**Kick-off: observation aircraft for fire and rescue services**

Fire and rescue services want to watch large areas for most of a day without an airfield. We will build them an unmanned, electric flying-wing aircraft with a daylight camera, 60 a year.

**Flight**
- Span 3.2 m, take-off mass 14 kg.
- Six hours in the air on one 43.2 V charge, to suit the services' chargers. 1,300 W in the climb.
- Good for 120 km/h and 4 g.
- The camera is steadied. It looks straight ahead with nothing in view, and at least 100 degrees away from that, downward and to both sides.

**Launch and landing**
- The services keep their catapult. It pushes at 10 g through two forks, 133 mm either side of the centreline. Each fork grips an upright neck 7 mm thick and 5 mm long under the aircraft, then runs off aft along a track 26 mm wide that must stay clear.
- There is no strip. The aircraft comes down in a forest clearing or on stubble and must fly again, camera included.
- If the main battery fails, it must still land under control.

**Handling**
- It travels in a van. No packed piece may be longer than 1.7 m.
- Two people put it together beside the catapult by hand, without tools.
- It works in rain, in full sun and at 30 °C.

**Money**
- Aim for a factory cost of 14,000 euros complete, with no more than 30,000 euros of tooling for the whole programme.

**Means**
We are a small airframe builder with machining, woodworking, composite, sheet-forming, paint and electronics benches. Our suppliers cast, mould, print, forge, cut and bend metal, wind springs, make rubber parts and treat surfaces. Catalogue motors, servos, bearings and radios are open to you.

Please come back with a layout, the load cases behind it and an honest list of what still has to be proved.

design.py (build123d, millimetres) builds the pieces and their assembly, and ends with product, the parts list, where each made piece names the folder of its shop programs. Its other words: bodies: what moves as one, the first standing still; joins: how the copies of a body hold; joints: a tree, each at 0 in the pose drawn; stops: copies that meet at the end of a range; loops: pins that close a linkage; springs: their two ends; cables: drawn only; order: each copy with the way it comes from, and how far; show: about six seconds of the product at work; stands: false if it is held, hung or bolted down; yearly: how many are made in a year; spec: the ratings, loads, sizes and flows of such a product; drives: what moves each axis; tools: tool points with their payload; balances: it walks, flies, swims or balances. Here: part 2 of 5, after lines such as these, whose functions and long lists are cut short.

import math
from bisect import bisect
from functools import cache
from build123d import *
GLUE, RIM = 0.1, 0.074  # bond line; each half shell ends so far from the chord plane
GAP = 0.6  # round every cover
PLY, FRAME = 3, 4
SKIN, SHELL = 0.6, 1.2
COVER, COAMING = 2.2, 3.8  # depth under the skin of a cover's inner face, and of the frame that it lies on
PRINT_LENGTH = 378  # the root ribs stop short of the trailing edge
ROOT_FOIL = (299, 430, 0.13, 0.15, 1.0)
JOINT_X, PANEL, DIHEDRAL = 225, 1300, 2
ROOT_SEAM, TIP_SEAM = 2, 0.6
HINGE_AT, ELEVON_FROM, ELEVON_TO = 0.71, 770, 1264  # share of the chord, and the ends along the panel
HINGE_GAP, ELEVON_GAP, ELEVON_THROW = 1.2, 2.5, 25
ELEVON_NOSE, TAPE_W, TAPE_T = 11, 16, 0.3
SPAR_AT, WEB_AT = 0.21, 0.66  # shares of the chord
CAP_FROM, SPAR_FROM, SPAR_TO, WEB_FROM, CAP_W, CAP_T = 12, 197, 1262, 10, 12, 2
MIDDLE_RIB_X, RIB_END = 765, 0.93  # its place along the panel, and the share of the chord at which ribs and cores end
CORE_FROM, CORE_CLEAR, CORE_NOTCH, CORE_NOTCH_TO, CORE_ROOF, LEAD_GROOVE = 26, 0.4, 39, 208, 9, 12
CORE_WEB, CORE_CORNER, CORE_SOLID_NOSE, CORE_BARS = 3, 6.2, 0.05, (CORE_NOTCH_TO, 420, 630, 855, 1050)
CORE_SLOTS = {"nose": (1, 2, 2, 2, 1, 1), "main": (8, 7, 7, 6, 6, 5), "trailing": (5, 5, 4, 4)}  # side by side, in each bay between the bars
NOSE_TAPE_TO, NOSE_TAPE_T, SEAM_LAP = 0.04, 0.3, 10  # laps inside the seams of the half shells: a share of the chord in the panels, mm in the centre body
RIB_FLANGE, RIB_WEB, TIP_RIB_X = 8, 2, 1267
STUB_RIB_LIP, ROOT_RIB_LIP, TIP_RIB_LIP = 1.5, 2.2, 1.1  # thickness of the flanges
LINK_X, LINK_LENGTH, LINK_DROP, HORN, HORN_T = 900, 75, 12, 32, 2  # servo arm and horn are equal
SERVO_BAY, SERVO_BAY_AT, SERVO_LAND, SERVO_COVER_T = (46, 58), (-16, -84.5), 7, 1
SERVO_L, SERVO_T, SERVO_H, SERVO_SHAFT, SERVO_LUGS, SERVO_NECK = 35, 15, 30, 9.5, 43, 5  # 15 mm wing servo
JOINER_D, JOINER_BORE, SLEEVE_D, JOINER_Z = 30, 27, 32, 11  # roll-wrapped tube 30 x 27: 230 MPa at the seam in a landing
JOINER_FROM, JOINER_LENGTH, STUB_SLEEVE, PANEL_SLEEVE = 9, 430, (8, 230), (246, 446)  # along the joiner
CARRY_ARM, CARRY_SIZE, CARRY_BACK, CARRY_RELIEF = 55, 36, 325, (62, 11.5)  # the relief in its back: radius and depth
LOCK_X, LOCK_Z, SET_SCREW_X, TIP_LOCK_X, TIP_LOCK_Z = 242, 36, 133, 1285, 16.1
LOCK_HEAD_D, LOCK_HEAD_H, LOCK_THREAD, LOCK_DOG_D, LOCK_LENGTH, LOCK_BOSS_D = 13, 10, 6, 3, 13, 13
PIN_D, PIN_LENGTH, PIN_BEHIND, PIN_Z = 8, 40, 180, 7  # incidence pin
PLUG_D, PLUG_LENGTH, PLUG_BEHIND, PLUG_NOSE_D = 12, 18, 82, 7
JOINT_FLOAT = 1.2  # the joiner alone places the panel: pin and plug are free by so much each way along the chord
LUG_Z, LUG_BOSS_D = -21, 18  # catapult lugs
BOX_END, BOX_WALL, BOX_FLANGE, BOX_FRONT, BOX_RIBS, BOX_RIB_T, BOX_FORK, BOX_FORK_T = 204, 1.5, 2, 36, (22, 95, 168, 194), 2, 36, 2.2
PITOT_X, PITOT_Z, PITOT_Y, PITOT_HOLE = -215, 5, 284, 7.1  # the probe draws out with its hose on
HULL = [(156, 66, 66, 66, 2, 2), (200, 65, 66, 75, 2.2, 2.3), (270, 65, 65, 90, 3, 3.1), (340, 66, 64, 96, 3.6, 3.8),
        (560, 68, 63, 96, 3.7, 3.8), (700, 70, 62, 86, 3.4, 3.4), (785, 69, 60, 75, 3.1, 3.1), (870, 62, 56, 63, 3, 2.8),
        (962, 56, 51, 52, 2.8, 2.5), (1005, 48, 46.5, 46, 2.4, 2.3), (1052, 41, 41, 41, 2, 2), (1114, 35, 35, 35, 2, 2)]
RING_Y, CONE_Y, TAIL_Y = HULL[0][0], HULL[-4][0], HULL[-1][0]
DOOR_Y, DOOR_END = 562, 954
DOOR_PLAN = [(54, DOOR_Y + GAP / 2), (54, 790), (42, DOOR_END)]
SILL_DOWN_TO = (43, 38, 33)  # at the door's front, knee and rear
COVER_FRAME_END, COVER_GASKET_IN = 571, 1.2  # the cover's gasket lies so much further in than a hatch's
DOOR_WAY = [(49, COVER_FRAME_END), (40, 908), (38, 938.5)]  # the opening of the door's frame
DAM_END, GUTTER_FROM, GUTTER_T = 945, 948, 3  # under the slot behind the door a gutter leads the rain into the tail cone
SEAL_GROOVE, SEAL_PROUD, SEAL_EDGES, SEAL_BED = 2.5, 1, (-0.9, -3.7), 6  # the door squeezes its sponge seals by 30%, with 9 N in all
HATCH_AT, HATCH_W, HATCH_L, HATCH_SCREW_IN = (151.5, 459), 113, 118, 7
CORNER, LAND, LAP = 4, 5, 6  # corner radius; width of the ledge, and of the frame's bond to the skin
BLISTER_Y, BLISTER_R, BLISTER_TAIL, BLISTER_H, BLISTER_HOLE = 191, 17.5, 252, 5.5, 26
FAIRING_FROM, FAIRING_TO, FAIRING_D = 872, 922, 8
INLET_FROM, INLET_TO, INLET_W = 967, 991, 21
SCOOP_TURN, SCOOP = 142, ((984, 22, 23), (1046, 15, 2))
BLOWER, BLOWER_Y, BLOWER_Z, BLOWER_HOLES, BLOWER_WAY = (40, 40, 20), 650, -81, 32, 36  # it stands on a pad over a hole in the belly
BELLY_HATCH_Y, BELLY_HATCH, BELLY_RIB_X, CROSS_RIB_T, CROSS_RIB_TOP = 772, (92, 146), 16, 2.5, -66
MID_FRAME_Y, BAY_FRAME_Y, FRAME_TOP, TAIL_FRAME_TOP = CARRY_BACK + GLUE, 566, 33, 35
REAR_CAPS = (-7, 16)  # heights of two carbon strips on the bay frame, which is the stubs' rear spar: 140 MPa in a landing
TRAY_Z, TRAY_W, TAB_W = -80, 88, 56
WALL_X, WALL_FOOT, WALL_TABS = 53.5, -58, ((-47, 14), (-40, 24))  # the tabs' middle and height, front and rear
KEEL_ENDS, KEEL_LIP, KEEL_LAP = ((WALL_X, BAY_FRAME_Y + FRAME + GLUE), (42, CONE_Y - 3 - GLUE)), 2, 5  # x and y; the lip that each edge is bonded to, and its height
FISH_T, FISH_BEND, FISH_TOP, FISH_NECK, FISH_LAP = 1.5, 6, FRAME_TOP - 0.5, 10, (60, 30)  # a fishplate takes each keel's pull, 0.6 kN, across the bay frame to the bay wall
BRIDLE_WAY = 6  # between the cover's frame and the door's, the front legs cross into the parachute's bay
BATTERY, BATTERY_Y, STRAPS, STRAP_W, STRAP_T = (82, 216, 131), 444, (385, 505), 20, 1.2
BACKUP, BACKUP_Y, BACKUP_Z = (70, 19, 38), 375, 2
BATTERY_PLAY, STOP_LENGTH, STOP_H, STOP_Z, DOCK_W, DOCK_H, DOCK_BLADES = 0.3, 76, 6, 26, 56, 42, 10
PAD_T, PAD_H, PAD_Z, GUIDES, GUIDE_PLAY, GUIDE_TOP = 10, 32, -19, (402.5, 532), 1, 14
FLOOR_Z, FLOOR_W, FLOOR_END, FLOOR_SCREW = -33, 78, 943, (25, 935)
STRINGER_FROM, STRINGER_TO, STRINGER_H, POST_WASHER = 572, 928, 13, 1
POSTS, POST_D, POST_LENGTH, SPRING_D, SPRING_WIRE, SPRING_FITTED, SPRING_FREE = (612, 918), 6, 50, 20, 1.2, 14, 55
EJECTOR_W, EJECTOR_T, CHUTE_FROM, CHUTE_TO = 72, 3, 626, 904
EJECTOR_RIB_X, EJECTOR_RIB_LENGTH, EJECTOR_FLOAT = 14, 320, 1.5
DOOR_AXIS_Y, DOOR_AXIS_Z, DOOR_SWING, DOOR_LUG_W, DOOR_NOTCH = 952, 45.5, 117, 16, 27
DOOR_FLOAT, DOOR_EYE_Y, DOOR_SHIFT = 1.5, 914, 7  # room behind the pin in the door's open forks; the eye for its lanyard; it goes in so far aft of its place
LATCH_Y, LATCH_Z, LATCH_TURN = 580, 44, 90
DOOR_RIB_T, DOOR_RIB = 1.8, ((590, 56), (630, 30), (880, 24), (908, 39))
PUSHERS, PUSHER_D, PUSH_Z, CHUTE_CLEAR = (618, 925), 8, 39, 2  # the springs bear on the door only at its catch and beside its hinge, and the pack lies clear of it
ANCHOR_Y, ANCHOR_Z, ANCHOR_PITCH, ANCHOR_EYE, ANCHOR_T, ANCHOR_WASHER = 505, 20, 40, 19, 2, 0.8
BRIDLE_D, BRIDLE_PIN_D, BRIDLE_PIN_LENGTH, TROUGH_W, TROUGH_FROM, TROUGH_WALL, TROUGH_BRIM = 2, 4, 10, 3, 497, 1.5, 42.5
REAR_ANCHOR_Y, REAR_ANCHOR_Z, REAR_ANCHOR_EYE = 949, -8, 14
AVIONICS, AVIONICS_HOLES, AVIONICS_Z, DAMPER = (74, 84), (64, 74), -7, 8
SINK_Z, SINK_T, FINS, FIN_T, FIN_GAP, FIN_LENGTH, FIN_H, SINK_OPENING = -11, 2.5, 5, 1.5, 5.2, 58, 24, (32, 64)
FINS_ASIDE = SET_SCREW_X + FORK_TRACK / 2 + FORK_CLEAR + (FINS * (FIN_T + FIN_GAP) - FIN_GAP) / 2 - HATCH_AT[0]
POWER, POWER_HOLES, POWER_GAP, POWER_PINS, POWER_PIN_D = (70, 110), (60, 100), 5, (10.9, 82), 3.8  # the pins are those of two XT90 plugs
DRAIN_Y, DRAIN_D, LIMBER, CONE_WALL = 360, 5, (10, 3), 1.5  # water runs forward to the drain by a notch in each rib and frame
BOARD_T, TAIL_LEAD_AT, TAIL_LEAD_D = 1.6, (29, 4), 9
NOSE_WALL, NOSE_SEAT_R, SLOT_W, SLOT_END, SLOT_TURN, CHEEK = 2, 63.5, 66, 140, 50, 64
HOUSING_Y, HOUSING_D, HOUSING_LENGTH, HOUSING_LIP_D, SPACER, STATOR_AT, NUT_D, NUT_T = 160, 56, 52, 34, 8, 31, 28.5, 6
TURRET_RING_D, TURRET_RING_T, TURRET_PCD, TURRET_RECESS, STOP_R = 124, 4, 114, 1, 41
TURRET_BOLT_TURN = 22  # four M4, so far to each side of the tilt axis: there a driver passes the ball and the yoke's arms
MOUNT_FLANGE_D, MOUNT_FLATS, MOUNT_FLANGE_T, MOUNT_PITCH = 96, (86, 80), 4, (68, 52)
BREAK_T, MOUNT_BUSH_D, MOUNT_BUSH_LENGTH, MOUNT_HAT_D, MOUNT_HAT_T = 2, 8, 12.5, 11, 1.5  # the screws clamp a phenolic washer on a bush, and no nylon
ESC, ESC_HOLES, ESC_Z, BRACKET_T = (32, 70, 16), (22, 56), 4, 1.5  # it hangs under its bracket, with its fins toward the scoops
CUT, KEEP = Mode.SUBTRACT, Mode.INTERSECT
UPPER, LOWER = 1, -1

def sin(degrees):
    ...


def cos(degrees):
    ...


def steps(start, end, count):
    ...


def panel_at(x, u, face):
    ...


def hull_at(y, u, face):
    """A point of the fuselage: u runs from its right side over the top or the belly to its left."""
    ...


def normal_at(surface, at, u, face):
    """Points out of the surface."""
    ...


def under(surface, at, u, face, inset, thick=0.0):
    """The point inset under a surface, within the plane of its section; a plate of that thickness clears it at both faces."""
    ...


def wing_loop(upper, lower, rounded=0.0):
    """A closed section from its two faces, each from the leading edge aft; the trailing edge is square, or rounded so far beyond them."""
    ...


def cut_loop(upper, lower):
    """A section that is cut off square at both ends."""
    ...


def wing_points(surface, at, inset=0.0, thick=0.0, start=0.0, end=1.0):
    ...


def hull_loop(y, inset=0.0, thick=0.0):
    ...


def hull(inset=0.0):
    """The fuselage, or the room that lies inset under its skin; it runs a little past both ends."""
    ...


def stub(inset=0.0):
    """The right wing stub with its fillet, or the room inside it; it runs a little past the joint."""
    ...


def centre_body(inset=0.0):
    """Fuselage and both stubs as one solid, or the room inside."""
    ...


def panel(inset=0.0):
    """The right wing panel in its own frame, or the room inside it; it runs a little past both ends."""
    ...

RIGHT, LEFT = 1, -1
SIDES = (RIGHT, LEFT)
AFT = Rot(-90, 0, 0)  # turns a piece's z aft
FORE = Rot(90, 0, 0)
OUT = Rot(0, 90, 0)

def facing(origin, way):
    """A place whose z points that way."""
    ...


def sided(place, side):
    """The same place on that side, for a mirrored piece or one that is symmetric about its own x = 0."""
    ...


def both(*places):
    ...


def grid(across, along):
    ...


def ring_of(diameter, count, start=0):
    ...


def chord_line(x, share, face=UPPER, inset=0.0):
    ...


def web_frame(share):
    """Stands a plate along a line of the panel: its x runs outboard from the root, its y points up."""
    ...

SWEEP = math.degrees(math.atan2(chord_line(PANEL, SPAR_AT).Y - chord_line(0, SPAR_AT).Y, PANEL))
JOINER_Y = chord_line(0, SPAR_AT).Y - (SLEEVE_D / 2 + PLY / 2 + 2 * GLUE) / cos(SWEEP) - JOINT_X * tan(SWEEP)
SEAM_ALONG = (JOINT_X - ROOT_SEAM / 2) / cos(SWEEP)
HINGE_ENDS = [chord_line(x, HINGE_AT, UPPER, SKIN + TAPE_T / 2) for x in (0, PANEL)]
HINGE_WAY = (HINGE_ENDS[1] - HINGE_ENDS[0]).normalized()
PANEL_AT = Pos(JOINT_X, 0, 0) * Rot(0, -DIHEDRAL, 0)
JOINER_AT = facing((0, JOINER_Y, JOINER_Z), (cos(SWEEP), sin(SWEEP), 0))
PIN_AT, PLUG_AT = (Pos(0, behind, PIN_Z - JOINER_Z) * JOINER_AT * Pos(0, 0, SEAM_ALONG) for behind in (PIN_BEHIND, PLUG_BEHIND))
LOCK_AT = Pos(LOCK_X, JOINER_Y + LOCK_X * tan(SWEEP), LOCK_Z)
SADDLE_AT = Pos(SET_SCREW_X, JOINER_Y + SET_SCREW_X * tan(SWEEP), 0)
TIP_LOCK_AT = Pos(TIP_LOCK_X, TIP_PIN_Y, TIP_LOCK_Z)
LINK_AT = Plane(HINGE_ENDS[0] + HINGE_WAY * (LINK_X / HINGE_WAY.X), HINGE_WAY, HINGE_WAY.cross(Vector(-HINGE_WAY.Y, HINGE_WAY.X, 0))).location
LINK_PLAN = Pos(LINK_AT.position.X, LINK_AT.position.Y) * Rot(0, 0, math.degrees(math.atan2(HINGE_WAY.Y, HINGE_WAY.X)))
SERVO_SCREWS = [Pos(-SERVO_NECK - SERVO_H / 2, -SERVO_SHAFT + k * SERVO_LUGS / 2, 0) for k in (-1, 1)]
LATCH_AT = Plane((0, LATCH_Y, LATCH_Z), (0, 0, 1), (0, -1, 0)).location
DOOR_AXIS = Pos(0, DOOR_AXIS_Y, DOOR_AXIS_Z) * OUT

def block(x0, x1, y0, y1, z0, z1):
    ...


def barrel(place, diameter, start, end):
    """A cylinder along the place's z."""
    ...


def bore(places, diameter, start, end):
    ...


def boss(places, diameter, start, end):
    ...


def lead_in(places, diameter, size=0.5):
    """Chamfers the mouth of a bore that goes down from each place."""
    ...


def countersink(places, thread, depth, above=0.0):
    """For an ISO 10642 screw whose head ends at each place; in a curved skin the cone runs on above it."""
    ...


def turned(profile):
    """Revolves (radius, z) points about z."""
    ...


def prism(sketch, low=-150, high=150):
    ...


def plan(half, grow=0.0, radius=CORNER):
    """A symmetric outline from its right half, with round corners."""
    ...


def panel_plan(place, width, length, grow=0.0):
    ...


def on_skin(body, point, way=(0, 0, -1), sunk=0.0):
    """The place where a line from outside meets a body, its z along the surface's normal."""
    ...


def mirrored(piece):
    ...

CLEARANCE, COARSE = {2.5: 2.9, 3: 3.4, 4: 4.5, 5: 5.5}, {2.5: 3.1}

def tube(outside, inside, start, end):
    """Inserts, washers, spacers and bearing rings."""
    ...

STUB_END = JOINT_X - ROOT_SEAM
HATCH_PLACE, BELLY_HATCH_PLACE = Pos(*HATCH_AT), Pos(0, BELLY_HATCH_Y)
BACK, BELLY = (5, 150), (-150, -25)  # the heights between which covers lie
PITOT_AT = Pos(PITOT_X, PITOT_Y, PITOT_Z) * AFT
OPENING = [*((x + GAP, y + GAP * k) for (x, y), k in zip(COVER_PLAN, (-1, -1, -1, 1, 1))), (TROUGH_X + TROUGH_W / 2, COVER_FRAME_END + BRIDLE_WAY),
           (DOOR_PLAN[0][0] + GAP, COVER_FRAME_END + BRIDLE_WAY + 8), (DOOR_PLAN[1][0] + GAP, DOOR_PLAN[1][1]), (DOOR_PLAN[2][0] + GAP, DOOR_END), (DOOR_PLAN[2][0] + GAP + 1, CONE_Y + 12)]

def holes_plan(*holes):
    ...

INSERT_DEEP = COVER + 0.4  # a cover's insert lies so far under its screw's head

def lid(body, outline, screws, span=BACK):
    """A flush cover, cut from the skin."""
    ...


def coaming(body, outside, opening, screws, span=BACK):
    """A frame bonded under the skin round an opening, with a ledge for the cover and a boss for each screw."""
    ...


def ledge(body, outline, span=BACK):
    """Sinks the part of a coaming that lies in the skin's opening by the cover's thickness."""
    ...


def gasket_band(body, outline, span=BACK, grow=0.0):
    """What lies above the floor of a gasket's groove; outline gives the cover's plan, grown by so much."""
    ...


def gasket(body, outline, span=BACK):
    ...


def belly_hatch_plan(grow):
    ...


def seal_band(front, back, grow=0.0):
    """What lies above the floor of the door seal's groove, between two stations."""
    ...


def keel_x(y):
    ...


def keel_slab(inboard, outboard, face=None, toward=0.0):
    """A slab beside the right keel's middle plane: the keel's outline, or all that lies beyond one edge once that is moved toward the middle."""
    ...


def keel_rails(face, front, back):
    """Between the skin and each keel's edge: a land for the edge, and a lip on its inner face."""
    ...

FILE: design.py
@cache
def belly_hatch_screws():
    return [on_skin(hull(), (BELLY_HATCH_PLACE * p).position, (0, 0, 1), 0.1) for p in grid(*(size - 2 * HATCH_SCREW_IN for size in BELLY_HATCH))]


def make_belly_hatch():  # the power board's plugs are reached, and the board comes out, through it
    with BuildPart() as hatch:
        lid(hull, belly_hatch_plan(0), belly_hatch_screws(), BELLY)
    return hatch.part


BLOWER_AT = Pos(0, BLOWER_Y, BLOWER_Z)
BLOWER_SCREWS = [BLOWER_AT * p for p in grid(BLOWER_HOLES, BLOWER_HOLES)[::3]]


def make_belly_hatch_frame():  # it runs on as a rail under each keel, and a cross rib between the rails carries the blower's pad
    pad = BLOWER[0] / 2 + 2
    rib, rail = BLOWER_Y - pad - CROSS_RIB_T, keel_x(BLOWER_Y - pad) - PLY / 2 - GLUE - KEEL_LIP / 2
    bed = block(-rail, rail, rib, rib + CROSS_RIB_T, -120, CROSS_RIB_TOP).fuse(block(-pad, pad, rib + 1, BLOWER_Y + pad, -120, BLOWER_Z))
    with BuildPart() as frame:
        coaming(hull, belly_hatch_plan(LAP), belly_hatch_plan(-LAND), belly_hatch_screws(), BELLY)
        add(keel_rails(LOWER, BAY_FRAME_Y + FRAME + 6, GUTTER_FROM - 2))
        add(bed & hull(SHELL + GLUE + 0.03))
        bore([Pos(side * (pad + 5), rib, -HULL[4][3] + 6) * AFT for side in SIDES], 8, -1, CROSS_RIB_T + 1)  # lets water pass
        bore([BLOWER_AT], BLOWER_WAY, -20, 0)
        bore(BLOWER_SCREWS, 4, -5.5, 0)
        ledge(hull, belly_hatch_plan(GAP + 0.2), BELLY)
        add(gasket_band(hull, belly_hatch_plan, BELLY, GLUE), mode=CUT)
        bore(belly_hatch_screws(), 4, -INSERT_DEEP - 6, 0)
    return frame.part


def make_belly_gasket():
    with BuildPart() as bead:
        gasket(hull, belly_hatch_plan, BELLY)
    return bead.part


def make_door_frame():  # a sill on each keel, and a dam ahead of the hinge
    front, back, gutter = COVER_FRAME_END + BRIDLE_WAY, GUTTER_FROM - GLUE, TAIL_FRAME_TOP - GUTTER_T
    with BuildSketch(Plane.YZ) as side:
        Polygon(*zip((front, DOOR_PLAN[1][1], DAM_END), SILL_DOWN_TO), (DAM_END, 80), (front, 80), align=None)
    with BuildSketch() as opening:
        Polygon(*DOOR_WAY, *((-x, y) for x, y in reversed(DOOR_WAY)), align=None)
    with BuildPart() as frame:
        extrude(side.sketch, 100, both=True)
        add(hull(SHELL + GLUE), mode=KEEP)
        add(hull(SEAL_BED), mode=CUT)
        add(block(-80, 80, DOOR_WAY[-1][1], DAM_END, gutter, 80).fuse(block(-80, 80, DAM_END - 1, back, gutter, TAIL_FRAME_TOP)) & hull(SHELL + GLUE + 0.05))
        add(prism(opening.sketch), mode=CUT)
        add(keel_rails(UPPER, front, DOOR_WAY[-1][1] + 1))
        ledge(hull, plan(OPENING, 0.2))
        add(seal_band(front - 1, DAM_END, GLUE), mode=CUT)
    return frame.part


LATCH_TIP, CATCH_TOP = LATCH_Y + HORN + 3, LATCH_Z - HORN_T / 2 - 0.2
CATCH_W, CATCH_RAMP = 20, (6, 1.5)  # up the ramp the latch draws the door onto its seals, with 0.45 N m
DOOR_LEAN = 25  # the door leans in its own frame, as it stands in the printer


def make_parachute_door():
    mouth, tail = (hull_at(y, 0.5, UPPER) + Vector(0, 0, rise) for y, rise in ((FAIRING_FROM, 1.5), (FAIRING_TO, -1)))
    fairing, length = facing(mouth, tail - mouth), (tail - mouth).length
    across = EJECTOR_W / 2 + 1
    with BuildSketch(Plane.YZ.offset(across)) as rib:
        Polygon(*DOOR_RIB, (DOOR_RIB[-1][0], 70), (DOOR_RIB[0][0], 70), align=None)
    stiffener = Solid.extrude(rib.sketch.face(), (DOOR_RIB_T, 0, 0)) & hull(SHELL)
    with BuildSketch(Plane.XZ.offset(-LATCH_TIP - 5)) as catch:
        half = [(CATCH_W / 2, PUSH_Z), (CATCH_W / 2, CATCH_TOP - CATCH_RAMP[1]), (CATCH_W / 2 - CATCH_RAMP[0], CATCH_TOP)]
        Polygon(*half, *((-x, z) for x, z in reversed(half)), align=None)
    with BuildPart() as door:
        lid(hull, plan(DOOR_PLAN), [])
        add([stiffener, stiffener.mirror(Plane.YZ)])  # against the seals' push
        for y in (PUSHERS[0], DOOR_RIB[-1][0] - DOOR_RIB_T / 2):
            add(block(-across, across, y - DOOR_RIB_T / 2, y + DOOR_RIB_T / 2, PUSH_Z + 4, 70) & hull(SHELL))
        for side in SIDES:  # the rear pushers bear on these, and the lanyard is tied through one
            add(block(side * EJECTOR_RIB_X - 1.5, side * EJECTOR_RIB_X + 1.5, DOOR_RIB[-1][0] - 1, DOOR_WAY[-1][1] - DOOR_SHIFT - 0.5, PUSH_Z, 70) & hull(SHELL))
        # Fairing with the bay's vent
        add((Solid.make_cone(FAIRING_D / 2, FAIRING_D / 2 - 1, length, Plane(fairing))) - hull(SHELL))
        bore([fairing * Pos(0, 0, 0)], 4, -1, 14)
        # Forks, open behind: the cover keeps them on the pin, and once the door has swung up it flies off and draws the canopy out by its lanyard
        for side in SIDES:
            ends = sorted((side * (DOOR_LUG_W / 2 + 0.3), side * 20))
            add([barrel(DOOR_AXIS, 9, *ends), barrel(Pos(0, -DOOR_FLOAT, 0) * DOOR_AXIS, 9, *ends), block(*ends, DOOR_AXIS_Y - DOOR_FLOAT - 4, DOOR_AXIS_Y, DOOR_AXIS_Z, DOOR_AXIS_Z + 4.5)])
        bore([Pos(0, -DOOR_FLOAT, 0) * DOOR_AXIS], 3.3, -22, 22)
        add(block(-DOOR_NOTCH, DOOR_NOTCH, DOOR_AXIS_Y - DOOR_FLOAT, DOOR_AXIS_Y + 6, DOOR_AXIS_Z - 1.65, DOOR_AXIS_Z + 1.65), mode=CUT)
        add([block(*sorted((side * (DOOR_NOTCH - 1), side * 50)), DOOR_AXIS_Y - 2, DOOR_END + 1, *BACK) for side in SIDES], mode=CUT)  # way in and out for the pin
        bore([Pos(EJECTOR_RIB_X, DOOR_EYE_Y, DOOR_AXIS_Z) * OUT], 4, -4, 4)
        # The catch: the latch lies over it, and the front pushers bear under it
        add(block(-EJECTOR_RIB_X - 3, EJECTOR_RIB_X + 3, LATCH_TIP + 1, LATCH_TIP + 5, PUSH_Z, 70) & hull(SHELL))
        extrude(catch.sketch, 11)
    with BuildPart() as leaning:
        add(door.part.solid().rotate(Axis.X, DOOR_LEAN))
    return leaning.part


def teardrop(z, grow):
    r, tail = BLISTER_R + grow, BLISTER_TAIL + 1.6 * grow
    front = Edge.make_three_point_arc((-r, BLISTER_Y, z), (0, BLISTER_Y - r, z), (r, BLISTER_Y, z))
    flanks = [Edge.make_tangent_arc((k * r, BLISTER_Y, z), (0, 1, 0), (0, tail, z)) for k in SIDES]
    return Wire([front, *flanks])


BLISTER_TOP = HULL[1][2] + BLISTER_H


def make_blister():
    with BuildPart() as blister:
        add(Solid.make_loft([teardrop(BLISTER_TOP - 11, 3), teardrop(BLISTER_TOP, -4.5)], ruled=True))
        add(hull(-GLUE), mode=CUT)
        bore([Pos(0, BLISTER_Y)], BLISTER_HOLE - 1.5, 0, BLISTER_TOP - 1.5)
    return blister.part


def make_belly_rib():  # x aft and y up: two of them stand under the battery's tray, which so bears straight on the airbag
    top, room = TRAY_Z - PLY - GLUE, hull(SHELL + GLUE)
    side = (room & block(0, BELLY_RIB_X + PLY / 2, MID_FRAME_Y + FRAME + GLUE, BAY_FRAME_Y - GLUE, -120, top)).faces().filter_by(Plane.YZ).sort_by(Axis.X)[-1]
    with BuildPart() as rib:
        with BuildSketch():
            add(Plane(rib_at(BELLY_RIB_X + PLY / 2)).to_local_coords(side))
            slots(*((y, top, STRAP_W + 2, 4) for y in STRAPS), (DRAIN_Y, SHELL - HULL[4][3], LIMBER[0], 2 * LIMBER[1]))
        extrude(amount=PLY / 2, both=True)
    return rib.part


@cache
def cone_screws():
    return [on_skin(hull(), (0, CONE_Y + 8, 0), (-sin(turn), 0, -cos(turn)), 0.1) for turn in (105, 180, 255)]


TAIL_DRAIN = Pos(10, CONE_Y + 2, 0)


def air_inlet():
    with BuildSketch() as inlet:
        Polygon((1, INLET_FROM), (INLET_W / 2, INLET_TO), (-INLET_W / 2, INLET_TO), (-1, INLET_FROM), align=None)
    return prism(inlet.sketch, hull_at(INLET_FROM, 0.5, UPPER).Z - 10)


def scoop(side, inset=0.0):
    """A half funnel that stands on the tail cone's lower flank, or the air in it."""
    out, sections = Vector(side * sin(SCOOP_TURN), 0, cos(SCOOP_TURN)), []
    for (y, half, height), lead in zip(SCOOP, (-0.1, -1)):
        foot = on_skin(hull(), (0, y, 0), -out).position + Vector(0, lead * inset)
        sections.append(Wire(Edge.make_ellipse(half - inset, height - inset, Plane(foot, out.cross(Vector(0, 1, 0)), (0, 1, 0)))))
    return Solid.make_loft(sections, ruled=True)


def make_tail_cone():
    with BuildPart() as cone:
        add(block(-80, 80, CONE_Y + 0.4, TAIL_Y, -80, 80))
        add(hull(), mode=KEEP)
        add([scoop(side) for side in SIDES])
        add(hull(COVER), mode=CUT)
        add(block(-80, 80, CONE_Y + 18, TAIL_Y + 1, -80, 80) & hull(CONE_WALL), mode=CUT)
        add([*air_inlet(), *(scoop(side, CONE_WALL) for side in SIDES)], mode=CUT)
        bore([TAIL_DRAIN], 4, -80, 0)
        countersink(cone_screws(), 3, 4, 1)
    return cone.part


NOSE_FRAME_AT = Pos(0, HOUSING_Y + TURRET_RECESS, 0) * FORE
TURRET_BOLTS = [place for k in SIDES for place in ring_of(TURRET_PCD, 2, SLOT_TURN + k * TURRET_BOLT_TURN)]


def make_nose_frame():
    y = NOSE_FRAME_AT.position.Y
    with BuildPart() as frame:
        add(block(-80, 80, RING_Y + 1, y + 12, -80, 80))
        add(hull(SHELL + GLUE), mode=KEEP)
        bore([NOSE_FRAME_AT], TURRET_RING_D + 0.4, 0, 10)
        add(block(-80, 80, y + 3, y + 20, -80, 80) & hull(COAMING), mode=CUT)
        boss([NOSE_FRAME_AT * p for p in TURRET_BOLTS], 11, -9, -1)
        bore([NOSE_FRAME_AT * p for p in TURRET_BOLTS], 5, -10, 1)
        bore([NOSE_FRAME_AT], 76, -10, 1)
    return frame.part


TAIL_FRAME_AT = Pos(0, CONE_Y - 3, 0) * FORE
MOUNT_AT, REAR_ANCHOR = Pos(0, CONE_Y + BREAK_T, 0) * AFT, Pos(0, REAR_ANCHOR_Y, REAR_ANCHOR_Z) * FORE
MOUNT_BOLTS, ANCHOR_BOLTS = grid(*MOUNT_PITCH), [Pos(k * ANCHOR_PITCH / 2, 0) for k in SIDES]
MOUNT_SEATS = [MOUNT_AT * p * Pos(0, 0, -BREAK_T) for p in MOUNT_BOLTS]
BRACKET_AT, BRACKET_BOLTS = Pos(0, CONE_Y, ESC_Z) * Rot(0, 180, 0), [Pos(k * 9, 0, -12) * AFT for k in SIDES]
BRACKET_SEATS = [BRACKET_AT * p for p in BRACKET_BOLTS]
REAR_ANCHOR_SEATS = [REAR_ANCHOR * p * Pos(0, 0, -ANCHOR_T / 2) for p in ANCHOR_BOLTS]
FLOOR_SCREWS = both(Pos(*FLOOR_SCREW, FLOOR_Z))
TAIL_LEADS = [TAIL_FRAME_AT * Pos(k * TAIL_LEAD_AT[0], TAIL_LEAD_AT[1]) for k in SIDES]  # sealed round the leads with silicone


def make_tail_frame():
    gutter, half = TAIL_FRAME_TOP - GUTTER_T, PLY / 2 + GLUE
    groove = keel_slab(-half, half, toward=GLUE)
    with BuildPart() as frame:
        add(block(-80, 80, CONE_Y - 15, CONE_Y, -80, gutter - GLUE) & hull(SHELL + GLUE))
        add((block(-80, 80, CONE_Y - 3, CONE_Y + 16, -80, 80) - block(-80, 80, CONE_Y - 4, CONE_Y + 1, TAIL_FRAME_TOP, 80)) & hull(COVER + 0.2))
        add(block(-80, 80, CONE_Y - 20, CONE_Y - 3, -80, 80) & hull(COAMING), mode=CUT)
        add(block(-80, 80, CONE_Y, CONE_Y + 20, -80, 80) & hull(COVER + 2.2), mode=CUT)
        add(block(-80, 80, GUTTER_FROM, CONE_Y, gutter - 1, TAIL_FRAME_TOP) & hull(SHELL + GLUE + 0.05))
        # A post for each keel's end, which holds two bushes of the motor's mount
        for side in SIDES:
            add(block(*sorted((side * (MOUNT_PITCH[0] / 2 + 2), side * (KEEL_ENDS[1][0] + half + KEEL_LIP))), CONE_Y - MOUNT_BUSH_LENGTH, CONE_Y - 1, -60, gutter) & hull(COVER + 0.6))
        boss(MOUNT_SEATS, MOUNT_BUSH_D + 6, -MOUNT_BUSH_LENGTH, -1)
        add([groove, groove.mirror(Plane.YZ)], mode=CUT)
        bore(MOUNT_SEATS, MOUNT_BUSH_D + GLUE, -MOUNT_BUSH_LENGTH - 1, 1)
        bore(MOUNT_SEATS, MOUNT_HAT_D + 0.4, -MOUNT_BUSH_LENGTH - 3, -MOUNT_BUSH_LENGTH)
        add(air_inlet(), mode=CUT)
        boss(cone_screws(), 9, -INSERT_DEEP - 5.5, -COVER - 0.6)
        bore(cone_screws(), 4, -INSERT_DEEP - 6, 0)
        # Lug of the door's hinge
        add(block(-DOOR_LUG_W / 2, DOOR_LUG_W / 2, DOOR_AXIS_Y - 3.4, CONE_Y - 1, 28, gutter))
        add(block(-DOOR_LUG_W / 2, DOOR_LUG_W / 2, DOOR_AXIS_Y - 3.4, DOOR_AXIS_Y + 2, 30, DOOR_AXIS_Z))
        boss([DOOR_AXIS], 6.8, -DOOR_LUG_W / 2, DOOR_LUG_W / 2)
        bore([DOOR_AXIS], 3.1, -20, 20)
        # Ledge for the bay's floor
        add(block(-FLOOR_SCREW[0] - 5, FLOOR_SCREW[0] + 5, FLOOR_SCREW[1] - 6, CONE_Y - 1, FLOOR_Z - PLY - 6, FLOOR_Z - PLY))
        bore(FLOOR_SCREWS, 4, -PLY - 7, 0)
        boss(BRACKET_SEATS, 9, -7, 0)
        bore(BRACKET_SEATS, 4, -8, 0)
        boss(REAR_ANCHOR_SEATS, 12, REAR_ANCHOR_Y + ANCHOR_T / 2 - CONE_Y + 1, 0)
        bore(REAR_ANCHOR_SEATS, 5, -8, 0)
        bore(TAIL_LEADS, TAIL_LEAD_D, -4, 1)
        add(barrel(TAIL_DRAIN, 4, -80, 0) & block(-80, 80, CONE_Y, CONE_Y + 9, -90, 0), mode=CUT)
    return frame.part


def frame_at(y):
    """Stands a plate across the fuselage, its front face at y."""
    return Pos(0, y + FRAME, 0) * FORE


def slots(*slots_):
    for x, y, width, height in slots_:
        with Locations((x, y)):
            Rectangle(width, height, mode=CUT)


def windows(*windows_):
    for x, y, width, height in windows_:
        with Locations((x, y)):
            RectangleRounded(width, height, min(width, height, 16) / 2 - 0.5, mode=CUT)


def wall_slots(end):
    z, height = WALL_TABS[end]
    return [(side * WALL_X, z, PLY + 0.2, height + 0.2) for side in SIDES]


def make_mid_frame():
    with BuildPart() as frame:
        with BuildSketch():
            add(Plane(frame_at(MID_FRAME_Y - FRAME / 2)).to_local_coords(Face(hull_loop(MID_FRAME_Y + FRAME / 2, SHELL + GLUE, FRAME))))
            slots((0, FRAME_TOP + 50, 200, 100), *((k * 97, 40, 100, 100) for k in SIDES), (0, TRAY_Z - PLY / 2, TAB_W + 0.2, PLY + 0.2), *wall_slots(0))
            windows((0, 12, 56, 24), (0, -52, 70, 30), *((k * 45.5, -25, 11, 18) for k in SIDES))
        extrude(amount=FRAME)
    return frame.part


LATCH_MOUNT_SCREWS = [Pos((LATCH_AT * p).position.X, (LATCH_AT * p).position.Z) for p in SERVO_SCREWS]

def make_bay_frame():
    cut = (centre_body(SHELL + GLUE + 0.05) & block(-STUB_END + RIB_FLANGE + GLUE, STUB_END - RIB_FLANGE - GLUE, BAY_FRAME_Y + FRAME, BAY_FRAME_Y + 20, -150, FRAME_TOP)).faces().sort_by(Axis.Y)[0]
    with BuildPart() as frame:
        with BuildSketch():
            add(Plane(frame_at(BAY_FRAME_Y)).to_local_coords(cut))
            slots((0, TRAY_Z - PLY / 2, TAB_W + 0.2, PLY + 0.2), (0, FLOOR_Z - PLY / 2, TAB_W + 0.2, PLY + 0.2), *wall_slots(1), (0, SHELL - HULL[4][3], LIMBER[0], 2 * LIMBER[1]),
                  *((k * (WALL_X + PLY / 2 + GLUE + FISH_T / 2), FISH_TOP, FISH_T + 0.5, 2 * FISH_NECK + 0.4) for k in SIDES))
            windows((0, -57, 84, 26), *((k * x, sum(REAR_CAPS) / 2, width, 10) for k in SIDES for x, width in ((107, 34), (170, 18))))
        extrude(amount=FRAME)
    return frame.part


def make_battery_tray():
    front, back = MID_FRAME_Y + FRAME + GLUE, BAY_FRAME_Y - GLUE
    with BuildPart() as tray:
        with BuildSketch():
            with Locations((0, (front + back) / 2)):
                Rectangle(TRAY_W, back - front)
                Rectangle(TAB_W, back - front + 2 * FRAME)
            slots(*((k * (BATTERY[0] / 2 + 5), y, 10, STRAP_W + 2) for k in SIDES for y in STRAPS))
        extrude(amount=PLY)
    return tray.part


def make_bay_wall():  # stands beside the battery, x aft and y up, and takes the parachute's pull to both frames
    front, back = MID_FRAME_Y + FRAME + GLUE, BAY_FRAME_Y - GLUE
    with BuildPart() as wall:
        with BuildSketch():
            Polygon((front, WALL_FOOT), (back, WALL_FOOT), (back, FRAME_TOP), (front + 24, FRAME_TOP), (front + 5, 16), (front + 5, -10), (front, -15), align=None)
            for y, (z, height) in zip((front, back), WALL_TABS):
                with Locations((y, z)):
                    Rectangle(2 * FRAME, height)
            slots(*((back, z, 2 * (CAP_T + GLUE), CAP_W + 2 * GLUE) for z in REAR_CAPS))
            windows((BACKUP_Y - 4, -38, 52, 20), (432, -14, 44, 34), (ANCHOR_Y - 6, -21, 36, 36), (back - 18, -1, 20, 36),
                    *((BACKUP_Y, BACKUP_Z + k * (BACKUP[2] / 2 + 1), STRAP_W + 3, 3) for k in SIDES))
            with Locations(*(Pos(ANCHOR_Y, ANCHOR_Z) * p for p in ANCHOR_BOLTS)):
                Circle(CLEARANCE[4] / 2, mode=CUT)
        extrude(amount=PLY / 2, both=True)
    return wall.part


BATTERY_END = BATTERY_Y + BATTERY[1] / 2
BATTERY_GAP = BAY_FRAME_Y - GLUE - BATTERY_END


def make_battery_stop():  # behind the battery, it takes the catapult's push
    with BuildPart() as stop:
        Box(STOP_LENGTH, BATTERY_GAP, STOP_H)
        chamfer(stop.edges().filter_by(Axis.X).group_by(Axis.Z)[-1].sort_by(Axis.Y)[0], STOP_H - 2)
    return stop.part


def make_battery_pad():  # squeezed by a third ahead of the battery, it takes up 2 mm either way in the pack's length
    with BuildPart() as pad:
        with BuildSketch():
            RectangleRounded(STOP_LENGTH, PAD_H, 4)
        extrude(amount=PAD_T)
    return pad.part


def make_battery_guide():  # on a bay wall, it leads the battery onto the dock and keeps the leads behind it
    reach = WALL_X - PLY / 2 - GLUE - BATTERY[0] / 2 - GUIDE_PLAY
    with BuildPart() as guide:
        with BuildSketch():
            Polygon((0, WALL_FOOT), (0, GUIDE_TOP), (-1.5, GUIDE_TOP), (-reach, GUIDE_TOP - 14), (-reach, WALL_FOOT), align=None)
            slots((0, -13, 14, 16), (0, -43, 14, 24))
        extrude(amount=FRAME / 2, both=True)
    return guide.part


POWER_AT = Pos(0, BELLY_HATCH_Y, FLOOR_Z - PLY - POWER_GAP) * Rot(0, 180, 0)


def make_bay_floor():
    front = BAY_FRAME_Y + FRAME + GLUE
    with BuildPart() as floor:
        with BuildSketch():
            half = [(FLOOR_W / 2, front), (FLOOR_W / 2, STRINGER_TO), (FLOOR_W / 2 - 2, FLOOR_END)]  # its end narrows between the keels
            Polygon(*half, *((-x, y) for x, y in reversed(half)), align=None)
            with Locations((0, front)):
                Rectangle(TAB_W, 2 * FRAME)
            windows((0, 666, 48, 64), (0, 871, 48, 52))  # it is whole over the power board
            with Locations(*(Pos(0, y) for y in POSTS)):
                Circle(2.55, mode=CUT)
            with Locations(*(BELLY_HATCH_PLACE * p for p in grid(*POWER_HOLES)), *both(Pos(*FLOOR_SCREW))):
                Circle(CLEARANCE[3] / 2, mode=CUT)
        extrude(amount=PLY)
    return floor.part


def make_floor_stringer():  # keeps the floor from bowing under the springs
    with BuildPart() as stringer:
        with BuildSketch():
            Rectangle(STRINGER_TO - STRINGER_FROM, STRINGER_H, align=(Align.MIN, Align.MIN))
        extrude(amount=PLY / 2, both=True)
    return stringer.part


EJECTOR_Z = FLOOR_Z + SPRING_FITTED
EJECTOR_LIFT = POST_WASHER + POST_LENGTH - SPRING_FITTED - EJECTOR_T


def make_ejector_plate():  # only its own thickness runs on the posts, so it can't cock; the rear hole is a slot
    with BuildPart() as plate:
        with BuildSketch():
            with Locations((0, sum(POSTS) / 2)):
                RectangleRounded(EJECTOR_W, POSTS[1] - POSTS[0] + 24, 14)
            windows(*((x, y, 14, 64) for x in (-25.5, 0, 25.5) for y in steps(POSTS[0] + 68, POSTS[1] - 68, 2)))
            with Locations((0, POSTS[0])):
                Circle(POST_D / 2 + 0.3, mode=CUT)
            with Locations((0, POSTS[1])):
                SlotCenterToCenter(2 * EJECTOR_FLOAT, POST_D + 0.6, rotation=90, mode=CUT)
        extrude(amount=EJECTOR_T)
        for y in POSTS:  # guides for the springs
            add(tube(SPRING_D - 2 * SPRING_WIRE - 1.2, 13.4, -SPRING_FITTED, 0).moved(Pos(0, y)))
        for side in SIDES:  # a groove for each rib
            add(block(side * EJECTOR_RIB_X - 2.6, side * EJECTOR_RIB_X + 2.6, POSTS[0] - 7, POSTS[1] + 7, -3, 0))
            add(block(side * EJECTOR_RIB_X - CAP_T / 2 - GLUE, side * EJECTOR_RIB_X + CAP_T / 2 + GLUE, POSTS[0] - 8, POSTS[1] + 8, -4, 0), mode=CUT)
        add([Solid.make_cone(PUSHER_D / 2, PUSHER_D / 2 - 1, PUSH_Z - EJECTOR_Z - EJECTOR_T, Plane((side * EJECTOR_RIB_X, y, EJECTOR_T))) for side in SIDES for y in PUSHERS])
        lead_in([Pos(0, POSTS[0], EJECTOR_T)], POST_D + 0.6)
    return plate.part


def make_ejector_spring():
    return tube(SPRING_D, SPRING_D - 2 * SPRING_WIRE, 0, SPRING_FITTED)


def anchor_plate(eye, hole):
    with BuildPart() as anchor:
        with BuildSketch():
            SlotCenterToCenter(ANCHOR_PITCH, 12)
            Polygon((-14, 5), (14, 5), (7 * cos(45), eye + 7 * sin(45)), (-7 * cos(45), eye + 7 * sin(45)), align=None)
            with Locations((0, eye)):
                Circle(7)
                Circle(hole / 2, mode=CUT)
            with Locations(*ANCHOR_BOLTS):
                Circle(CLEARANCE[4] / 2, mode=CUT)
        extrude(amount=ANCHOR_T / 2, both=True)
    return anchor.part


def make_bridle_anchor():  # its pin crosses the trough, through the eye of a front leg
    return anchor_plate(ANCHOR_EYE, BRIDLE_PIN_D + 0.3)


def make_rear_anchor():
    return anchor_plate(REAR_ANCHOR_EYE, 7)


def make_latch_mount():  # bonded to the bay frame
    back = BAY_FRAME_Y + FRAME + GLUE
    xs, z = [p.position.X for p in LATCH_MOUNT_SCREWS], LATCH_MOUNT_SCREWS[0].position.Y
    with BuildPart() as mount:
        add(block(min(xs) - 3.7, max(xs) + 3.7, back, LATCH_Y - SERVO_T / 2 - 0.2, z - 14, z + 8))
        for x in xs:
            add(block(x - 3.7, x + 3.7, back, LATCH_Y - 1, z - 8, z + 8))
        bore([LATCH_AT * p for p in SERVO_SCREWS], 1.8, 0, 8)
    return mount.part


def avionics_tray(rim, top):
    """A frame on the right stub's lower skin, with four posts."""
    posts = [Pos(*HATCH_AT, top) * p for p in grid(*AVIONICS_HOLES)]
    with BuildPart() as tray:
        add(prism(panel_plan(HATCH_PLACE, *AVIONICS_HOLES, 5), -40, rim))
        add(prism(panel_plan(HATCH_PLACE, *AVIONICS_HOLES, -3)), mode=CUT)
        boss(posts, 9, -30, 0)
        add(stub(SHELL + GLUE), mode=KEEP)
        bore(posts, 4, max(rim - top - 5, -7), 0)
    return tray.part


def make_right_avionics_tray():  # rims the opening for the heat sink, which is bedded on it in sealant
    return avionics_tray(SINK_Z, SINK_Z)


def make_left_avionics_tray():
    return mirrored(avionics_tray(AVIONICS_Z - 6, AVIONICS_Z))


def make_heat_sink():  # the radio lies on it in heat paste; its fins stand 16 mm into the airstream: 0.7 W/K at 20 m/s, so 17 K at 12 W
    with BuildPart() as sink:
        with BuildSketch():
            RectangleRounded(*AVIONICS, 4)
            with Locations(*grid(*AVIONICS_HOLES)):
                Circle(CLEARANCE[3] / 2, mode=CUT)
        extrude(amount=SINK_T)
        with BuildSketch():
            with Locations((FINS_ASIDE, 0)), GridLocations(FIN_T + FIN_GAP, 0, FINS, 1):
                Rectangle(FIN_T, FIN_LENGTH)
        extrude(amount=-FIN_H)
    return sink.part


def carry_through_plan():
    with BuildSketch() as outline:
        half = CARRY_SIZE / 2
        right = [(CARRY_ARM * cos(SWEEP) + k * half * sin(SWEEP), CARRY_ARM * sin(SWEEP) - k * half * cos(SWEEP)) for k in (1, -1)]
        Polygon((0, -half / cos(SWEEP)), *right, *((-x, y) for x, y in reversed(right)), align=None)
        fillet(outline.vertices().sort_by(Axis.Y)[0], 20)
        slots((0, CARRY_BACK - JOINER_Y + 10, 200, 20))
        with Locations((0, CARRY_BACK - JOINER_Y + CARRY_RELIEF[0] - CARRY_RELIEF[1])):
            Circle(CARRY_RELIEF[0], mode=CUT)
    return outline.sketch


CARRY_ENDS = both(Pos(0, -JOINER_Y, -JOINER_Z) * JOINER_AT * Pos(0, 0, CARRY_ARM))
CARRY_BORE = SLEEVE_D + 0.1


def make_carry_through():
    with BuildPart() as carry:
        extrude(carry_through_plan(), CARRY_SIZE / 2, both=True)
        bore(CARRY_ENDS, CARRY_BORE, STUB_SLEEVE[0] - CARRY_ARM, 1)
        lead_in(CARRY_ENDS, CARRY_BORE, 0.4)
    return carry.part


SET_SCREW_Z = JOINER_Z + JOINER_D / 2 + 8


@cache
def make_right_saddle():  # ties the sleeve to both skins, and takes the set screw and the catapult lug
    along = SET_SCREW_X / cos(SWEEP)
    with BuildPart() as saddle:
        with Locations(JOINER_AT * Pos(0, 0, along)):
            Box(SLEEVE_D + 7, 100, 14)
        add(stub(SHELL + GLUE), mode=KEEP)
        boss([SADDLE_AT], LUG_BOSS_D, LUG_Z, LUG_Z + 10)
        bore([JOINER_AT], SLEEVE_D + 2 * GLUE, along - 20, along + 20)
        bore([SADDLE_AT], 5, JOINER_Z, 60)
        bore([SADDLE_AT], 6, LUG_Z, LUG_Z + 11)
    return saddle.part


def make_left_saddle():
    return mirrored(make_right_saddle())


LUG_R, LUG_TOMMY_Z = LUG_BOSS_D / 2, 5.5
LUG_PROFILE = [(0, 11), (LUG_R - 0.5, 11), (LUG_R, 10.5), (LUG_R, 8), (3.5, 8), (3.5, 3), (LUG_R, 3), (LUG_R, 0),
               (1.9, 0), (1.9, -1.8), (2.5, -2.4), (2.5, -8.4), (1.9, -9), (0, -9)]


def make_launch_lug():
    with BuildPart() as lug:
        turned(LUG_PROFILE)
        bore([Pos(0, 0, LUG_TOMMY_Z) * OUT], 2.5, -5, 5)
    return lug.part


PITOT_PROFILE = [(1, 0), (3.5, 0), (4.5, 1), (4.5, 9), (3.5, 9), (3.5, 26), (1.6, 26.5), (1.6, 34), (1, 34)]
STATIC_PROFILE = [(0.7, 0.8), (4.2, 0.8), (5, 0.2), (5, 0), (2.5, 0), (2.5, -4), (1.25, -4.5), (1.25, -10), (0.7, -10)]


def make_pitot_tube():
    with BuildPart() as pitot:
        turned(PITOT_PROFILE)
    return pitot.part


def make_static_port():
    with BuildPart() as port:
        turned(STATIC_PROFILE)
    return port.part


def flanged_rib(room, inset, x0, x1, web, lip):
    """A rib that follows the skins between two stations, with its web at one of them."""
    add(block(x0, x1, 0, ROOT_FOIL[0] + PRINT_LENGTH - 3, -60, 60))
    add(room(inset), mode=KEEP)
    pocket = (x0 + RIB_WEB, x1 + 1) if web == x0 else (x0 - 1, x1 - RIB_WEB)
    add(block(*pocket, 0, ROOT_FOIL[0] + PRINT_LENGTH - 5, -60, 60) & room(inset + lip), mode=CUT)


@cache
def make_right_stub_rib():
    inboard = block(0, STUB_END, 0, 900, -60, 60)
    with BuildPart() as rib:
        flanged_rib(stub, SHELL + GLUE, STUB_END - RIB_FLANGE, STUB_END, STUB_END, STUB_RIB_LIP)
        for place, diameter, length in ((JOINER_AT * Pos(0, 0, SEAM_ALONG), SLEEVE_D + 5, 24), (PIN_AT, PIN_D + 9, 24), (PLUG_AT, PLUG_D + 5, 18)):
            add(barrel(place, diameter, -length, 12) & inboard)
        # Post for the end of the bay frame, which is the stub's rear spar
        add(block(STUB_END - RIB_FLANGE, STUB_END - 1, BAY_FRAME_Y - 2, BAY_FRAME_Y + FRAME + 2, -60, 60) & stub(SHELL + GLUE + 0.8))
        bore([JOINER_AT], SLEEVE_D + 2 * GLUE, 150, 300)
        # The incidence pin's slot, with a funnel
        for depth, width in ((-22, PIN_D + 0.2), (-5, PIN_D + 0.2), (3, PIN_D + 4)):
            with BuildSketch(Plane(PIN_AT * Pos(0, 0, depth))):
                SlotCenterToCenter(2 * JOINT_FLOAT, width)
        loft(ruled=True, mode=CUT)
        bore([PLUG_AT], PLUG_D + 2 * GLUE, -30, 20)
        bore([sided(PITOT_AT, LEFT)], PITOT_HOLE + 0.5, 0, 45)
    return rib.part


def make_left_stub_rib():
    return mirrored(make_right_stub_rib())


# ---------------------------------------------------------------- wing panels, in the right panel's frame

IN_PANEL = PANEL_AT.inverse()
SERVO_BAY_PLACE = LINK_PLAN * Pos(*SERVO_BAY_AT)


def behind_hinge(x, aft):
    """The point in plan that lies so far behind the hinge line."""
    line = HINGE_ENDS[0] + HINGE_WAY * (x / HINGE_WAY.X)
    return x, line.Y + aft * math.hypot(HINGE_WAY.X, HINGE_WAY.Y) / HINGE_WAY.X


def elevon_plan(aft, grow=0.0):
    inner, outer = ELEVON_FROM - grow, ELEVON_TO + grow
    with BuildSketch() as outline:
        Polygon(behind_hinge(inner, aft), behind_hinge(outer, aft), behind_hinge(outer, 75), behind_hinge(inner, 98), align=None)
        if grow:
            fillet(outline.vertices(), 2.2)
    return outline.sketch


def horn_slot():
    with BuildSketch() as outline:
        with Locations(LINK_PLAN * Pos(0, ELEVON_NOSE + 17)):
            SlotOverall(31, 3, rotation=90)
    return outline.sketch


def upper_skin_cuts():
    locks = [Pos(place.position.X, place.position.Y) for place in (IN_PANEL * LOCK_AT, TIP_LOCK_AT)]
    return [holes_plan(*((place, LOCK_BOSS_D + 1) for place in locks)), elevon_plan(-HINGE_GAP / 2, ELEVON_GAP)]


def lower_skin_cuts():
    return [panel_plan(SERVO_BAY_PLACE, *SERVO_BAY, SERVO_LAND + GAP), elevon_plan(-HINGE_GAP / 2, ELEVON_GAP)]


@cache
def panel_skin(face):
    return (panel() & block(0, PANEL - TIP_SEAM, 0, 1200, *sorted((face * RIM, face * 60)))) - panel(SKIN)


@cache
def make_right_upper_skin():
    with BuildPart() as skin:
        add(panel_skin(UPPER))
        add([solid for cut in upper_skin_cuts() for solid in prism(cut)], mode=CUT)
    return skin.part


def make_left_upper_skin():
    return mirrored(make_right_upper_skin())


@cache
def make_right_lower_skin():
    with BuildPart() as skin:
        add(panel_skin(LOWER))
        add([solid for cut in lower_skin_cuts() for solid in prism(cut)], mode=CUT)
    return skin.part


def make_left_lower_skin():
    return mirrored(make_right_lower_skin())


@cache
def make_right_elevon_top():
    with BuildPart() as skin:
        add(panel_skin(UPPER))
        add(prism(elevon_plan(HINGE_GAP / 2)), mode=KEEP)
    return skin.part


def make_left_elevon_top():
    return mirrored(make_right_elevon_top())


@cache
def make_right_elevon_bottom():
    with BuildPart() as skin:
        add(panel_skin(LOWER))
        add(prism(elevon_plan(ELEVON_NOSE)), mode=KEEP)
        add(prism(horn_slot()), mode=CUT)
    return skin.part


def make_left_elevon_bottom():
    return mirrored(make_right_elevon_bottom())


def share_at(x, y):
    lead, trail = panel_at(x, 0, UPPER).Y, panel_at(x, 1, UPPER).Y
    return (y - lead) / (trail - lead)


def room_at(x, y, face, inset=SKIN + GLUE):
    """Height of the surface that lies inset under the panel's skin."""
    u = math.sqrt(share_at(x, y))
    return panel_at(x, u, face).Z - inset / normal_at(panel_at, x, u, face).Z


def standing_edge(place, along, face, thick=PLY, inset=SKIN + GLUE):
    """How far a standing plate may reach toward a skin, at a distance along it."""
    heights = [room_at(p.X, p.Y, face, inset) for p in ((place * Pos(along, 0, k * thick / 2)).position for k in (-1, 1))]
    return along, min(heights) if face == UPPER else max(heights)


def web(place, start, end, inset, pitch=0):
    """A plywood web between the skins or the spar caps; with a pitch, it has lightening holes."""
    slant = Plane(place).x_dir.X
    corners = [standing_edge(place, x / slant, face, inset=inset) for x, face in ((start, LOWER), (end, LOWER), (end, UPPER), (start, UPPER))]
    with BuildSketch() as outline:
        Polygon(*corners, align=None)
        for along in range(round(start / slant) + pitch, round(end / slant) - pitch // 2, pitch) if pitch else ():
            low, high = (standing_edge(place, along, face, inset=inset)[1] for face in (LOWER, UPPER))
            with Locations((along, (low + high) / 2)):
                Circle(round((high - low) / 4), mode=CUT)
    extrude(outline.sketch, PLY / 2, both=True)


CAP_INSET = SKIN + 0.2


def cap_at(face):
    ends = [chord_line(x, SPAR_AT, face, CAP_INSET + CAP_T / 2) for x in (CAP_FROM, SPAR_TO)]
    way, normal = (ends[1] - ends[0]).normalized(), normal_at(panel_at, PANEL / 2, math.sqrt(SPAR_AT), face)
    return Plane((ends[0] + ends[1]) / 2, way, normal - way * normal.dot(way)).location


def make_spar_web():  # 4 MPa of shear beside its holes in a landing
    with BuildPart() as spar:
        web(web_frame(SPAR_AT), SPAR_FROM, SPAR_TO, CAP_INSET + CAP_T + GLUE, pitch=60)
    return spar.part


def make_rear_web():
    with BuildPart() as spar:
        web(web_frame(WEB_AT), WEB_FROM, SPAR_TO, SKIN + GLUE, pitch=40)
    return spar.part


ELEVON_WEB_AT = LINK_PLAN * Pos(-LINK_X * math.hypot(HINGE_WAY.X, HINGE_WAY.Y) / HINGE_WAY.X, ELEVON_NOSE + PLY / 2) * FORE
ELEVON_RIBS = (ELEVON_FROM + PLY / 2, ELEVON_TO - PLY / 2)


def make_elevon_web():
    shift = ELEVON_WEB_AT.position.X
    with BuildPart() as spar:
        web(ELEVON_WEB_AT, ELEVON_FROM + PLY + 0.6 - shift, ELEVON_TO - PLY - 0.6 - shift, SKIN + GLUE)
    return spar.part


def rib_at(x):
    """Stands a rib across the panel: its x points aft, its y up."""
    return Plane((x, 0, 0), (0, 1, 0), (1, 0, 0)).location


def rib_outline(x, start, end):
    upper, lower = ([Vector(p.Y, p.Z) for p in side] for side in wing_points(panel_at, x, SKIN + GLUE, PLY, start, end))
    return Face(cut_loop(upper, lower))


def beside(share, x, aft):
    """The point in plan that lies so far behind a line of the panel, square to it."""
    return x, chord_line(x, share).Y + aft / Plane(web_frame(share)).x_dir.X


def make_middle_rib():  # closes the wing beside the elevon
    with BuildPart() as rib:
        with BuildSketch():
            add(rib_outline(MIDDLE_RIB_X, share_at(*beside(WEB_AT, MIDDLE_RIB_X + PLY / 2, PLY / 2 + 5 * GLUE)), RIB_END))
        extrude(amount=PLY / 2, both=True)
    return rib.part


LEAD_AT, CORE_TO = 0.35, TIP_RIB_X - GLUE  # the servo's lead runs at this share of the chord


def core_sections():
    """Root and tip section of the foam: a bond line under the skin, and the tape's thickness more round the nose."""
    def inset(u):
        return SKIN + GLUE + (NOSE_TAPE_T + GLUE) * (u * u < 2 * NOSE_TAPE_TO)
    return [[[under(panel_at, x, u, face, inset(u)) for u in steps(0, 0.995, 16)] for face in (UPPER, LOWER)] for x in (-5, PANEL + 5)]


def core_limits(which):
    """The front and the rear edge of a core, each as a share of the chord and a distance behind it, and its outer end."""
    cap, web_ = CAP_W / 2 + CORE_CLEAR, PLY / 2 + 2 * GLUE
    return {"nose": ((0, -5), (SPAR_AT, -cap), CORE_TO), "main": ((SPAR_AT, cap), (WEB_AT, -web_), CORE_TO),
            "trailing": ((WEB_AT, web_), (RIB_END, 0), MIDDLE_RIB_X - PLY / 2 - GLUE)}[which]


def core_plan(which):
    (front, ahead), (rear, behind), end = core_limits(which)
    notch = [(CORE_NOTCH_TO, behind), (CORE_NOTCH_TO, -CORE_NOTCH), (CORE_FROM, -CORE_NOTCH)] if which == "nose" else [(CORE_FROM, behind)]
    with BuildSketch() as outline:
        Polygon(beside(front, CORE_FROM, ahead), beside(front, end, ahead), *(beside(rear, x, aft) for x, aft in ((end, behind), *notch)), align=None)
        if which == "nose":
            fillet(outline.vertices().sort_by_distance((*beside(rear, *notch[1]), 0))[0], CORE_CORNER)
    return outline.sketch


def core_slots(which):
    """The corners of each slot: front and rear at its inner end, rear and front at its outer end."""
    front, rear, end = core_limits(which)
    front, counts, web_ = (CORE_SOLID_NOSE, -CORE_WEB) if which == "nose" else front, CORE_SLOTS[which], CORE_WEB / cos(SWEEP)
    bars = [CORE_FROM + CORE_WEB / 2, *CORE_BARS[:len(counts) - 1], end - CORE_WEB / 2]

    def sides(x, k, count):
        behind = -CORE_NOTCH if which == "nose" and x < CORE_NOTCH_TO else rear[1]
        ys = steps(beside(front[0], x, front[1])[1] + web_, beside(rear[0], x, behind)[1], count)
        return [(x, ys[k]), (x, ys[k + 1] - web_)]

    return [sides(a + CORE_WEB / 2, k, count) + sides(b - CORE_WEB / 2, k, count)[::-1] for a, b, count in zip(bars, bars[1:], counts) for k in range(count)]


def core_slot(corners):
    with BuildSketch() as slot:
        Polygon(*corners[::-1], align=None)
        fillet(slot.vertices(), CORE_CORNER)
    return slot.sketch


def core_blank():
    return Solid.make_loft([wing_loop(*section) for section in core_sections()], ruled=True)


def lead_ends():
    return [beside(LEAD_AT, x, 0) for x in (CORE_FROM - 12, SERVO_BAY_PLACE.position.X - 20)]


def core_pockets():
    """Under the main core: the servo's bay, and the groove for its lead."""
    start, end = (Vector(*point) for point in lead_ends())
    with BuildSketch() as groove:
        SlotCenterPoint((start + end) / 2, end, LEAD_GROOVE)
    with BuildSketch() as bay:
        with Locations(SERVO_BAY_PLACE):
            RectangleRounded(*(size + 2 * (SERVO_LAND + LAP + 1) for size in SERVO_BAY), CORE_CORNER)
    return [bay.sketch, groove.sketch]


def core(which):
    with BuildPart() as foam:
        add(core_blank())
        add(prism(core_plan(which)), mode=KEEP)
        add([solid for corners in core_slots(which) for solid in prism(core_slot(corners))], mode=CUT)
        for pocket in core_pockets() if which == "main" else ():
            add(prism(pocket, high=CORE_ROOF), mode=CUT)
    return foam.part


@cache
def make_right_nose_core():
    return core("nose")


def make_left_nose_core():
    return mirrored(make_right_nose_core())


@cache
def make_right_main_core():
    return core("main")


def make_left_main_core():
    return mirrored(make_right_main_core())


@cache
def make_right_trailing_core():
    return core("trailing")


def make_left_trailing_core():
    return mirrored(make_right_trailing_core())


def elevon_rib(x):
    with BuildPart() as rib:
        with BuildSketch():
            add(rib_outline(x, share_at(*behind_hinge(x, ELEVON_NOSE + 0.5)), 0.97))
        extrude(amount=PLY / 2, both=True)
    return rib.part


def make_inner_elevon_rib():
    return elevon_rib(ELEVON_RIBS[0])


def make_outer_elevon_rib():
    return elevon_rib(ELEVON_RIBS[1])


def make_horn():
    front, back = ELEVON_NOSE + PLY + GLUE, ELEVON_NOSE + 30
    top, low = ([standing_edge(LINK_PLAN * rib_at(0), y, face, HORN_T, inset)[1] - LINK_AT.position.Z for y in (front, back)] for face, inset in ((UPPER, SKIN + 0.2), (LOWER, -0.6)))
    with BuildPart() as horn:
        with BuildSketch():
            Polygon((0, -HORN - 4), (back, low[1] - 1), (back, top[1]), (front, top[0]), (front, low[0]), (front - 4, low[0] - 1), (0, -HORN + 4), align=None)
            with Locations((0, -HORN)):
                Circle(4)
                Circle(1.3, mode=CUT)
        extrude(amount=HORN_T / 2, both=True)
    return horn.part


CAP_LENGTH = (SPAR_TO - CAP_FROM) // cos(SWEEP)


def along_spar(start, end, behind, ahead, low=-60, high=60):
    return block(start, end, low, high, -behind, ahead).moved(web_frame(SPAR_AT))


def root_box():
    """An I-beam between the caps, with a tube for the sleeve on ribs ahead of it, and a fork for the spar's web at its end."""
    half, fork, seat = CAP_W / 2, PLY / 2 + GLUE + BOX_FORK_T, -CAP_T / 2 - GLUE
    with BuildPart() as box:
        add([along_spar(-10, BOX_END, PLY / 2, PLY / 2), along_spar(BOX_RIBS[-1] + 1, BOX_END + BOX_FORK, fork, fork)])
        add([block(-CAP_LENGTH / 2 - 15, BOX_END - CAP_FROM - CAP_LENGTH / 2, -half, half, seat - BOX_FLANGE, 3).moved(cap_at(face)) for face in (UPPER, LOWER)])
        boss([IN_PANEL * JOINER_AT], SLEEVE_D + 2 * (GLUE + BOX_WALL), SEAM_ALONG, PANEL_SLEEVE[1] + 2)
        add([along_spar(at, at + BOX_RIB_T, half - 0.5, BOX_FRONT) for at in BOX_RIBS])
        add(along_spar(SPAR_FROM / cos(SWEEP) - 0.5, BOX_END + BOX_FORK + 1, PLY / 2 + GLUE, PLY / 2 + GLUE), mode=CUT)
        add(block(RIB_WEB / 2, 400, 0, 900, -60, 60), mode=KEEP)
        add(panel(SKIN + GLUE), mode=KEEP)
        add([block(-CAP_LENGTH / 2 - 0.5, 0, -half - 0.4, half + 0.4, seat, 3).moved(cap_at(face)) for face in (UPPER, LOWER)], mode=CUT)
    return box.part
